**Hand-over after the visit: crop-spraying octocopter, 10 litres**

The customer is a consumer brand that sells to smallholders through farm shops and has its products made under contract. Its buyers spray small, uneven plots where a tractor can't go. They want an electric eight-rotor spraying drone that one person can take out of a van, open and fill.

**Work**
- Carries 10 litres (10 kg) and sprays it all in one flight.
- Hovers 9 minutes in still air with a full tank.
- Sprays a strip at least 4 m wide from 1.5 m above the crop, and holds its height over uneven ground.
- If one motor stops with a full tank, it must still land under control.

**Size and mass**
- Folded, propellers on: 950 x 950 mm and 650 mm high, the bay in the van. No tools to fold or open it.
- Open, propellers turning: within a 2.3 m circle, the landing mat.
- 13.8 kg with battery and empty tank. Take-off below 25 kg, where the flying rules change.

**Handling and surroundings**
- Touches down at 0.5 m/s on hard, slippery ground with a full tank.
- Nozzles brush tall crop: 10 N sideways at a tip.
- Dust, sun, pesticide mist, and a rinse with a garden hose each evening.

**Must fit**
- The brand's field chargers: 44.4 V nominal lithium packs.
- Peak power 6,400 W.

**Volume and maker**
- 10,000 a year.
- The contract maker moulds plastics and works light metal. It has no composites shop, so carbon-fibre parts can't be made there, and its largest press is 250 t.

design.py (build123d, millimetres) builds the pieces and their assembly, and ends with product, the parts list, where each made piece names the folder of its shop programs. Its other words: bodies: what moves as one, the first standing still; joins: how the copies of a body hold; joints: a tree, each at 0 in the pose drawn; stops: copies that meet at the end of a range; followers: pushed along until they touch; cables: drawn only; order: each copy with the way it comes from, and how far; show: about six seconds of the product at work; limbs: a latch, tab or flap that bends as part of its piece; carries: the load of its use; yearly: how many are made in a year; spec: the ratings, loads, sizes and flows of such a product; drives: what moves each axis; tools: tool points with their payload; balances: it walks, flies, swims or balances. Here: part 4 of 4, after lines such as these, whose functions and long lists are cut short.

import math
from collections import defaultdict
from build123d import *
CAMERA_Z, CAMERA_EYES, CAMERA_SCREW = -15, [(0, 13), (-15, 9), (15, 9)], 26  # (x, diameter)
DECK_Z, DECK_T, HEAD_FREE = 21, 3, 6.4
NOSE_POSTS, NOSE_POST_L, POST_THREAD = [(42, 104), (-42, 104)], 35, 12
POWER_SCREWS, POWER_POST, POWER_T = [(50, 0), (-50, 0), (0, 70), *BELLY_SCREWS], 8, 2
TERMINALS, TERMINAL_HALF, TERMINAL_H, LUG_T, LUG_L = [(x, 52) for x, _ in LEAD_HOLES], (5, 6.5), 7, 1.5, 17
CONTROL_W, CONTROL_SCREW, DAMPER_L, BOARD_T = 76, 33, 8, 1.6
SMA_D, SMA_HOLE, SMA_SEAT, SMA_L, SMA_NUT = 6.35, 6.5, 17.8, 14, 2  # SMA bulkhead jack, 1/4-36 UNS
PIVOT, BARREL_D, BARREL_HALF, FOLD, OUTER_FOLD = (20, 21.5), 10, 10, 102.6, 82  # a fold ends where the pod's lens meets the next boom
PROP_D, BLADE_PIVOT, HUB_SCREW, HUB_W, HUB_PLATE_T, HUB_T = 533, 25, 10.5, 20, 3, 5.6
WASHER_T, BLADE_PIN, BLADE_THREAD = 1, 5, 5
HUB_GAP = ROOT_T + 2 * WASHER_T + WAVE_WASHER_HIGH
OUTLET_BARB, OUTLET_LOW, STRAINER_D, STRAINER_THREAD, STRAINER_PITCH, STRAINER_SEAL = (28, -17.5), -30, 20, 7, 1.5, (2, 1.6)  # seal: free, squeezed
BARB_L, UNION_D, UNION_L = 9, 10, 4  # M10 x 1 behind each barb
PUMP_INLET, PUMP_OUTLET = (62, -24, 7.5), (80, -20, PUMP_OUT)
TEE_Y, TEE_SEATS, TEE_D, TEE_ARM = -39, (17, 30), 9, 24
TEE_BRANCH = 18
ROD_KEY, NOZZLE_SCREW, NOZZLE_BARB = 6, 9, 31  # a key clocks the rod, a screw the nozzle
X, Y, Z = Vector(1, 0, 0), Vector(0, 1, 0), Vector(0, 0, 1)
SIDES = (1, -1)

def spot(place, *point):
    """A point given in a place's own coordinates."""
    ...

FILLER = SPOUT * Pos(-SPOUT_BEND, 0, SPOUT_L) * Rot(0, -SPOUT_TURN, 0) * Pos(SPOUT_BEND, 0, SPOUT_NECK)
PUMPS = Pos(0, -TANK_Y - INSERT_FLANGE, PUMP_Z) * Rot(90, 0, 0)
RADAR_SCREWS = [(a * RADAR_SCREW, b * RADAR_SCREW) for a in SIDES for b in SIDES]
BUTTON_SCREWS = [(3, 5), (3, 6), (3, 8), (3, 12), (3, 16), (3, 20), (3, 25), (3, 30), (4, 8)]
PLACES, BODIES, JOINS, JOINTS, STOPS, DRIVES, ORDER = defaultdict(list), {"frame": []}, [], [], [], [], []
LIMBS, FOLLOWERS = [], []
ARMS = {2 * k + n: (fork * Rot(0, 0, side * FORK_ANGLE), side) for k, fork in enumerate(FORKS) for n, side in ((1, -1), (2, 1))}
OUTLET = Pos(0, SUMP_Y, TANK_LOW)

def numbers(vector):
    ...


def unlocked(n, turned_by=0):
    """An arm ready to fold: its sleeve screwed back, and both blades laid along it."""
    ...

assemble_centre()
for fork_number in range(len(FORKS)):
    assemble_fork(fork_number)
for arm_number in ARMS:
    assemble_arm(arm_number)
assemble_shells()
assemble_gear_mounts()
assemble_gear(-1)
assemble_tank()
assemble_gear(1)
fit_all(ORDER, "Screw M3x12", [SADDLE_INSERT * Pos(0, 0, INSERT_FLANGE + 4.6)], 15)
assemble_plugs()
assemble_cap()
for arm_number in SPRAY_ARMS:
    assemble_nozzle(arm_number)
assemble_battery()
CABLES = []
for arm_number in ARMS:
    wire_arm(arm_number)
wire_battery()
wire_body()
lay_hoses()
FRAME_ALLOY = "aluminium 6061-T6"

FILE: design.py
NYLON, CAST, BLACK = "PA6-GF30", "aluminium A380", "#1d1d20 plastic"
MADE = [
    (["Upper shell", "Lower shell", "Belly hood", "Nose hood"], "PC-ABS", "white plastic"),
    (["Lower deck", "Upper deck", "Boom", "Arm tube", "Leg", "Skid", "Beam", "Nozzle rod"], FRAME_ALLOY, "black anodised aluminium"),
    (["Fork", "Fork plate", "Antenna plate", "Hinge end", "Lock sleeve", "Stop collar", "Pod", "Gear mount", "Gear mount mirrored", "Skid tee half", "Beam tee",
      "Tank plug", "Hose clip", "Tank saddle", "Port holder", "Radar bracket", "Pump bracket", "Rod holder", "Battery clip", "Battery latch"], NYLON, BLACK),
    (["Blade CCW", "Blade CW"], NYLON, "#3c3f46 plastic"),
    (["Boom grommet", "Skid cap"], "rubber EPDM", "black rubber"),
    (["Cap seal"], "rubber FKM", "black rubber"),
    (["Boom clamp"], "aluminium 6063-T6", "aluminium"),
    (["Hub plate"], "aluminium 5052-H32", "black anodised aluminium"),
    (["Motor base"], CAST, "#c8201e paint"),
    (["Motor bell", "Hub"], CAST, "black paint"),
    (["Motor shaft"], "stainless steel 420", "stainless steel"),
    (["Power board", "Flight controller", "Speed controller"], "FR4", "green plastic"),
    (["Air filter"], "foam", "dark grey foam"),
    (["Thermal gasket"], "silicone", "dark grey rubber"),
    (["Lamp lens"], "PC", "clear"),
    (["Radome"], "ASA", "#8f9096 plastic"),
    (["Radar base", "Pump cover"], "ASA", BLACK),
    (["Battery base", "Battery case"], "PC-ABS V0", BLACK),
    (["Tank", "Tank socket"], "HDPE", "#f1e6bd plastic"),
    (["Tank cap"], "PP", BLACK),
]


def tapped(d, points, z0, z1):
    return [{"male": False, "d": d, "pitch": {3: 0.5, 4: 0.7}[d], "from": [*p, z0], "to": [*p, z1]} for p in points]


def thread(male, d, pitch, start, end):
    return [{"male": male, "d": d, "pitch": pitch, "from": numbers(start), "to": numbers(end)}]


def unions(*barbs):
    """The thread behind each (tip, way) barb."""
    return [t for tip, way in barbs for t in thread(True, UNION_D, 1, Vector(tip) - way * BARB_L, Vector(tip) - way * (BARB_L + UNION_L))]


def bought(name, grams, finish=BLACK, material="ABS", threads=()):
    return {"bought": name, "grams": grams, "finish": finish, "material": material, **({"threads": threads} if threads else {})}


def standoff(length, grams):
    ends = tapped(3, CENTRE, 0, length) if length < 20 else tapped(3, CENTRE, 0, POST_THREAD) + tapped(3, CENTRE, length, length - POST_THREAD)
    return bought(f"hexagon standoff M3 x {length}, female-female, 5.5 across flats, aluminium", grams, "aluminium", "aluminium 6061-T6", ends)


CENTRE = [(0, 0)]
MOTOR = "frameless brushless outrunner motor 6010, 130 KV, 24 slots, 28 magnets, 44.4 V 770 W"
PUMP = "diaphragm pump with brushless motor 24 V 35 W, driver with pressure sensor, stroke-counted flow and level input, 4 bar, FKM valves, {} hand"
SCANNER = "24 GHz radar scanner with motor, 12 V 12 W"
SOCKET = "keyed sealed 4-pole panel socket with ring nut, 10 mm, 5 A"
RADAR_SOCKET = "keyed sealed 5-pole panel socket with ring nut, 10 mm, 3 A"
NOZZLE = "flat-fan spray nozzle 110-01 with strainer, drip-stop check valve, bleed valve and quarter-turn cap"
BOUGHT = {
    **{f"Screw M{d}x{length}": {"bought": f"ISO7380 M{d}x{length}", "finish": "stainless steel"} for d, length in BUTTON_SCREWS},
    **{f"Flange screw M3x{length}": bought(f"flanged button head screw M3 x {length}, stainless", round(0.3 + 0.045 * length, 1), "stainless steel", "stainless steel 304",
                                           thread(True, 3, 0.5, Z * 0, Z * -length)) for length in (10, 20, 25)},
    **{f"Tapping screw {length}": {"bought": f"TAPPING 2.9x{length}", "finish": "stainless steel"} for length in (9.5, 13)},
    **{f"Bearing {ring} ring": {"bought": "BEARING 688"} for ring in ("inner", "outer")},
    **{f"Tank insert M{d}": bought(f"spin-weld boss with blind stainless M{d} insert", 1.5, "white plastic", "HDPE", tapped(d, CENTRE, 1, -8)) for d in (3, 4)},
    **{f"{hand.capitalize()} pump": bought(PUMP.format(hand), 250, material="PP", threads=unions(*[((s * x, y, z), -Y) for x, y, z in (PUMP_INLET, PUMP_OUTLET)]))
       for hand, s in zip(("right", "left"), SIDES)},
    **{f"{hand.capitalize()} pump rotor": bought(PUMP.format(hand), 46, "steel", "stainless steel 316") for hand in ("right", "left")},
    "Nut M3": {"bought": "ISO10511 M3", "finish": "stainless steel"},
    "Binding barrel": bought("binding barrel 4 x 50 with M3 female thread, stainless", 5, "stainless steel", "stainless steel 304", tapped(3, CENTRE, -49.8, -39)),
    "Wave washer": {**bought("wave spring washer 8 x 14 x 0.15, for 8 mm shaft, 25 N", 0.119, "bright steel", "spring steel"), "flexible": True},
    "Preload washer": {**bought("wave spring washer 8.2 x 10.6 x 0.25, two waves, 0.75 free, 11 N", 0.07, "bright steel", "stainless spring steel 301"), "flexible": True},
    "Fold washer": bought("self-adhesive rubber washer 4.2 x 10 x 2, 80 Shore A", 0.2, "black rubber", "rubber NBR"),
    "Shell sleeve": bought("knurled compression limiter 3.2 x 6 x 8, aluminium", 0.4, "aluminium", "aluminium 6061-T6"),
    "Mount sleeve": bought("knurled compression limiter 3.2 x 4.5 x 4.4, stainless", 0.3, "stainless steel", "stainless steel 304"),
    "Boom dowel": bought("half-length grooved pin 3 x 5, stainless", 0.3, "stainless steel", "stainless steel 304"),
    "Shaft clip": {"bought": "DIN6799 6"},
    "Board standoff": standoff(POWER_POST, 0.4),
    "Nose standoff": standoff(NOSE_POST_L, 2.1),
    "Deck standoff": standoff(2 * DECK_Z, 2.6),
    "Damper": bought("rubber buffer 8 x 8, M3 x 3.5 female at both ends", 1.2, "black rubber", "brass C360", tapped(3, CENTRE, 0, DAMPER_L)),
    "Stator": bought(MOTOR, 112, "copper", "electrical steel M270-35A"),
    "Magnet ring": bought(MOTOR, 44, "steel", "mild steel S235"),
    "Blade washer": bought("nylon friction washer 5.3 x 15 x 1", 0.2, BLACK, "PA6"),
    "Blade screw": bought("low-head shoulder screw 5 x 12, M4 x 5, 12.9, with locking patch", 3.5, "blackened steel", "alloy steel 42CrMo4",
                          [{"male": True, "d": 4, "pitch": 0.7, "from": [0, 0, -HUB_PLATE_T - HUB_GAP], "to": [0, 0, -HUB_PLATE_T - HUB_GAP - BLADE_THREAD]}]),
    "Radio": bought("2.4 GHz control and video radio module with coaxial video input and encoder, 5 V 3 W", 60, "aluminium", "aluminium 6061-T6"),
    "Satellite receiver": bought("GNSS receiver module with patch antenna and compass, 5 V 0.3 W", 22, "#c9b79a plastic"),
    "Camera": bought("123 degree camera module with coaxial video output and two lamps, 5 V 2 W", 28, threads=tapped(3, [(s * CAMERA_SCREW, 0) for s in SIDES], 0, -8)),
    "Antenna": bought("2.4 GHz whip antenna in a rubber sheath, with SMA plug", 9, threads=thread(False, SMA_D, 0.706, Z * 0, Z * 6)),
    "Antenna socket": bought("right-angle SMA bulkhead jack on a coaxial lead with MMCX plug", 5, "brass", "brass C360", thread(True, SMA_D, 0.706, Z * 0, Z * SMA_L)),
    "Antenna nut": bought("SMA panel nut 1/4-36, 8 across flats", 0.4, "brass", "brass C360", thread(False, SMA_D, 0.706, Z * 0, Z * SMA_NUT)),
    "Panel socket": bought(SOCKET, 3),
    "Socket nut": bought(SOCKET, 0.5),
    "Cable plug": bought("keyed sealed 4-pole cable plug, 5 A", 4),
    "Radar socket": bought(RADAR_SOCKET, 3),
    "Radar socket nut": bought(RADAR_SOCKET, 0.5),
    "Radar plug": bought("keyed sealed 5-pole cable plug, 3 A", 4),
    "Power terminal": bought("circuit board screw terminal M4, 20 pins, tinned brass, 180 A", 7, "steel", "brass C360", tapped(4, CENTRE, TERMINAL_H, 0)),
    "Cable lug": bought("narrow tubular cable lug M4, tinned copper", 4, "steel", "copper"),
    "Data grommet": bought("rubber grommet for 3 cable, hole 8", 0.3, "black rubber", "rubber EPDM"),
    "Lead grommet": bought("rubber grommet for 6.5 cable, hole 10", 0.4, "black rubber", "rubber EPDM"),
    "Cable grommet": bought("rubber grommet for 4.5 cable, hole 8", 0.3, "black rubber", "rubber EPDM"),
    "Hose clamp": bought("hose clamp nut M10 x 1 for 8 mm hose", 0.6, material="acetal (POM)",
                         threads=thread(False, UNION_D, 1, Z * (0.3 - BARB_L - UNION_L), Z * (0.3 - BARB_L))),
    "Cable tie": bought("weatherproof black cable tie 2.5 x 140, closed round a tube and a cable", 0.3, material="PA6"),
    "Latch screw": bought("flat-head shoulder screw 8 x 4, M4 x 7, stainless, with locking patch", 5.5, "stainless steel", "stainless steel 304", thread(True, 4, 0.7, Z * 0, Z * -7)),
    "Vent valve": bought("umbrella check valve 12 mm, FKM", 0.2, "black rubber", "rubber FKM"),
    "Battery socket": bought("keyed anti-spark battery socket, shrouded 7 mm pins and two signal pins, 150 A", 25, material="PA6"),
    "Battery plug": bought("keyed anti-spark battery plug, sunk female contacts for 7 mm and two signal pins, 150 A", 22, "#e8b020 plastic", "PA6"),
    "Cell stack": bought("lithium polymer pouch cells, six in series, 22.2 V 12 Ah 20C", 1820, "aluminium"),
    "Battery monitor": bought("12S battery protection and balancing board with charge gauge, isolated CAN port, thermistor and 175 A fuse", 70, "green plastic"),
    "Scanner motor": bought(SCANNER, 140, "aluminium", "aluminium 6061-T6", tapped(3, RADAR_SCREWS, 0, 8)),
    "Scanner antenna": bought(SCANNER, 110, "green plastic"),

    "Tank outlet": bought("spin-weld tank outlet with M20 drain and two 5 mm barbs", 22, material="HDPE",
                          threads=thread(False, STRAINER_D, STRAINER_PITCH, Z * OUTLET_LOW, Z * (OUTLET_LOW + STRAINER_THREAD + 2))
                          + unions(*[((s * OUTLET_BARB[0], 0, OUTLET_BARB[1]), X * s) for s in SIDES])),
    "Strainer": bought("wing drain plug M20 x 1.5 with 50-mesh strainer basket", 7, material="PP",
                       threads=thread(True, STRAINER_D, STRAINER_PITCH, Z * (OUTLET_LOW - STRAINER_SEAL[1]), Z * (OUTLET_LOW + STRAINER_THREAD))),
    "Strainer seal": bought("flat seal 20 x 27 x 2, FKM", 1, "black rubber", "rubber FKM"),
    "Tank peg": bought("spin-weld locating stud 5.8 x 8", 0.5, "white plastic", "HDPE"),
    "Level sensor": bought("capacitive level sensor in a spin-weld housing, 24 V 0.1 W", 8, material="HDPE"),
    "Hose tee": bought("barbed tee for 8 x 5 hose", 3, material="PP", threads=unions((X * TEE_ARM, X), (X * -TEE_ARM, -X), (Y * -TEE_BRANCH, -Y))),
    "Nozzle body": bought(NOZZLE, 16, material="PA6", threads=unions((Z * NOZZLE_BARB, Z)) + thread(False, 3, 0.5, (-6.95, 0, NOZZLE_SCREW), (-2.4, 0, NOZZLE_SCREW))),
    "Bleed valve": bought(NOZZLE, 5, "#f06a22 plastic", "PP"),
    "Nozzle cap": bought(NOZZLE, 8, "#f06a22 plastic", "PP"),
}


def flying(turns, spraying):
    """Neighbouring rotors turn opposite ways; the radar scans, and the pumps run while it sprays."""
    return {**{f"rotor {n}": 360 * turns * side for n, (_, side) in ARMS.items()}, "radar scan": 180 * turns,
            "right pump": 360 * spraying, "left pump": 360 * spraying}


product = {
    "name": "Crop-spraying octocopter, 10 litres",
    "yearly": 10000,
    "pieces": {**{name: {"folder": name.lower().replace(" ", "_"), "material": material, "finish": finish}
                  for names, material, finish in MADE for name in names}, **BOUGHT},
    "bodies": BODIES,
    "joins": JOINS,
    "joints": JOINTS,
    "stops": STOPS,
    "limbs": LIMBS,
    "followers": FOLLOWERS,
    "drives": DRIVES,  # a rotor hovers at 3900 rpm, 0.7 N m and 30 N, and gives 50 N at 5000 rpm and 1.2 N m, for which it needs 43.6 V
    "tools": [{"on": "Tank-1", "at": [0, 0, 300], "payload_kg": 10}],
    "balances": True,
    "carries": [{"on": ["Tank-1"], "newtons": 98}],
    # 44.4 V: the 12S 12 Ah battery, through its monitor and the anti-spark plug to the power board; 69 A in still full-load hover, 86 A allowed for; the flight controller holds the motors to 6200 W, 140 A.
    # Battery state: the monitor reads every cell by its tap, and reports cell volts, current, charge and heat by CAN through the plug's signal pins.
    #   A divider on the power board also gives the flight controller the bus voltage. On either, it warns, returns and lands.
    # Rotor motors: one sensorless speed controller in each pod (18 A drawn, limited to 25 A by its shunt and to 5000 rpm, derated by its thermistor), fed through its own
    #   30 A fuse by a red and a black wire with XT30 plugs at both ends, with three phase wires to the stator. It also lights the pod's lamp.
    #   A grey 3-core lead brings its command from the flight controller, and takes back its speed, current and faults.
    # 24 V 3 A, from the power board: each pump's own driver and pressure sensor, by a 4-core cable (supply, CAN) and panel socket;
    #   the tank's level sensor plugs into the right pump's driver.
    # 12 V 1 A, from the power board: the radar and its scan motor, by a 4-core cable down the left leg; its plug fits no other socket.
    # 5 V 1.5 A, from the power board, on two contacts a pole: the flight controller, and through it radio, camera and satellite receiver.
    #   Both compasses are corrected by the battery's current. Coax runs from the camera to the radio, and from the radio to two antennas.
    # It has no brakes, encoders or stop button: the pilot stops the motors by radio, and the battery plug cuts all power.
    "cables": CABLES,
    "order": ORDER,  # every machine screw without a lock nut has a dry locking patch
    "show": [{"move": flying(1, 0), "seconds": 1}, {"move": flying(6, 5), "seconds": 3, "steady": True},
             {"move": {name: value for n, (_, side) in ARMS.items() for name, value in unlocked(n, 360 * 6 * side).items()}, "seconds": 1},
             {"move": {f"fold {n}": FOLD if side > 0 else 25 for n, (_, side) in ARMS.items()}, "seconds": 1},
             {"move": {f"fold {n}": OUTER_FOLD for n, (_, side) in ARMS.items() if side < 0}, "seconds": 0.8}],
    "spec": {
        "grams": 13800, "size": [None, None, 578], "volts": 44.4, "watts": 6400, "run_hours": 0.15,
        "loads": [{"on": f"Hub-{n}", "newtons": 50, "way": [0, 0, 1]} for n in (1, 2)],  # full thrust on one fork; the other three are alike
        "flows": [{"of": "water", "bar": 0, "bore": 3, "in": numbers(spot(FILLER, 0, 0, -10)), "out": numbers(spot(OUTLET, 20, 0, -16))},
                  {"of": "water", "bar": 4, "bore": 2.5, "in": numbers(spot(PUMPS, *PUMP_INLET) + Z), "out": numbers(spot(PUMPS, *PUMP_OUTLET) + Z)}],
    },
}
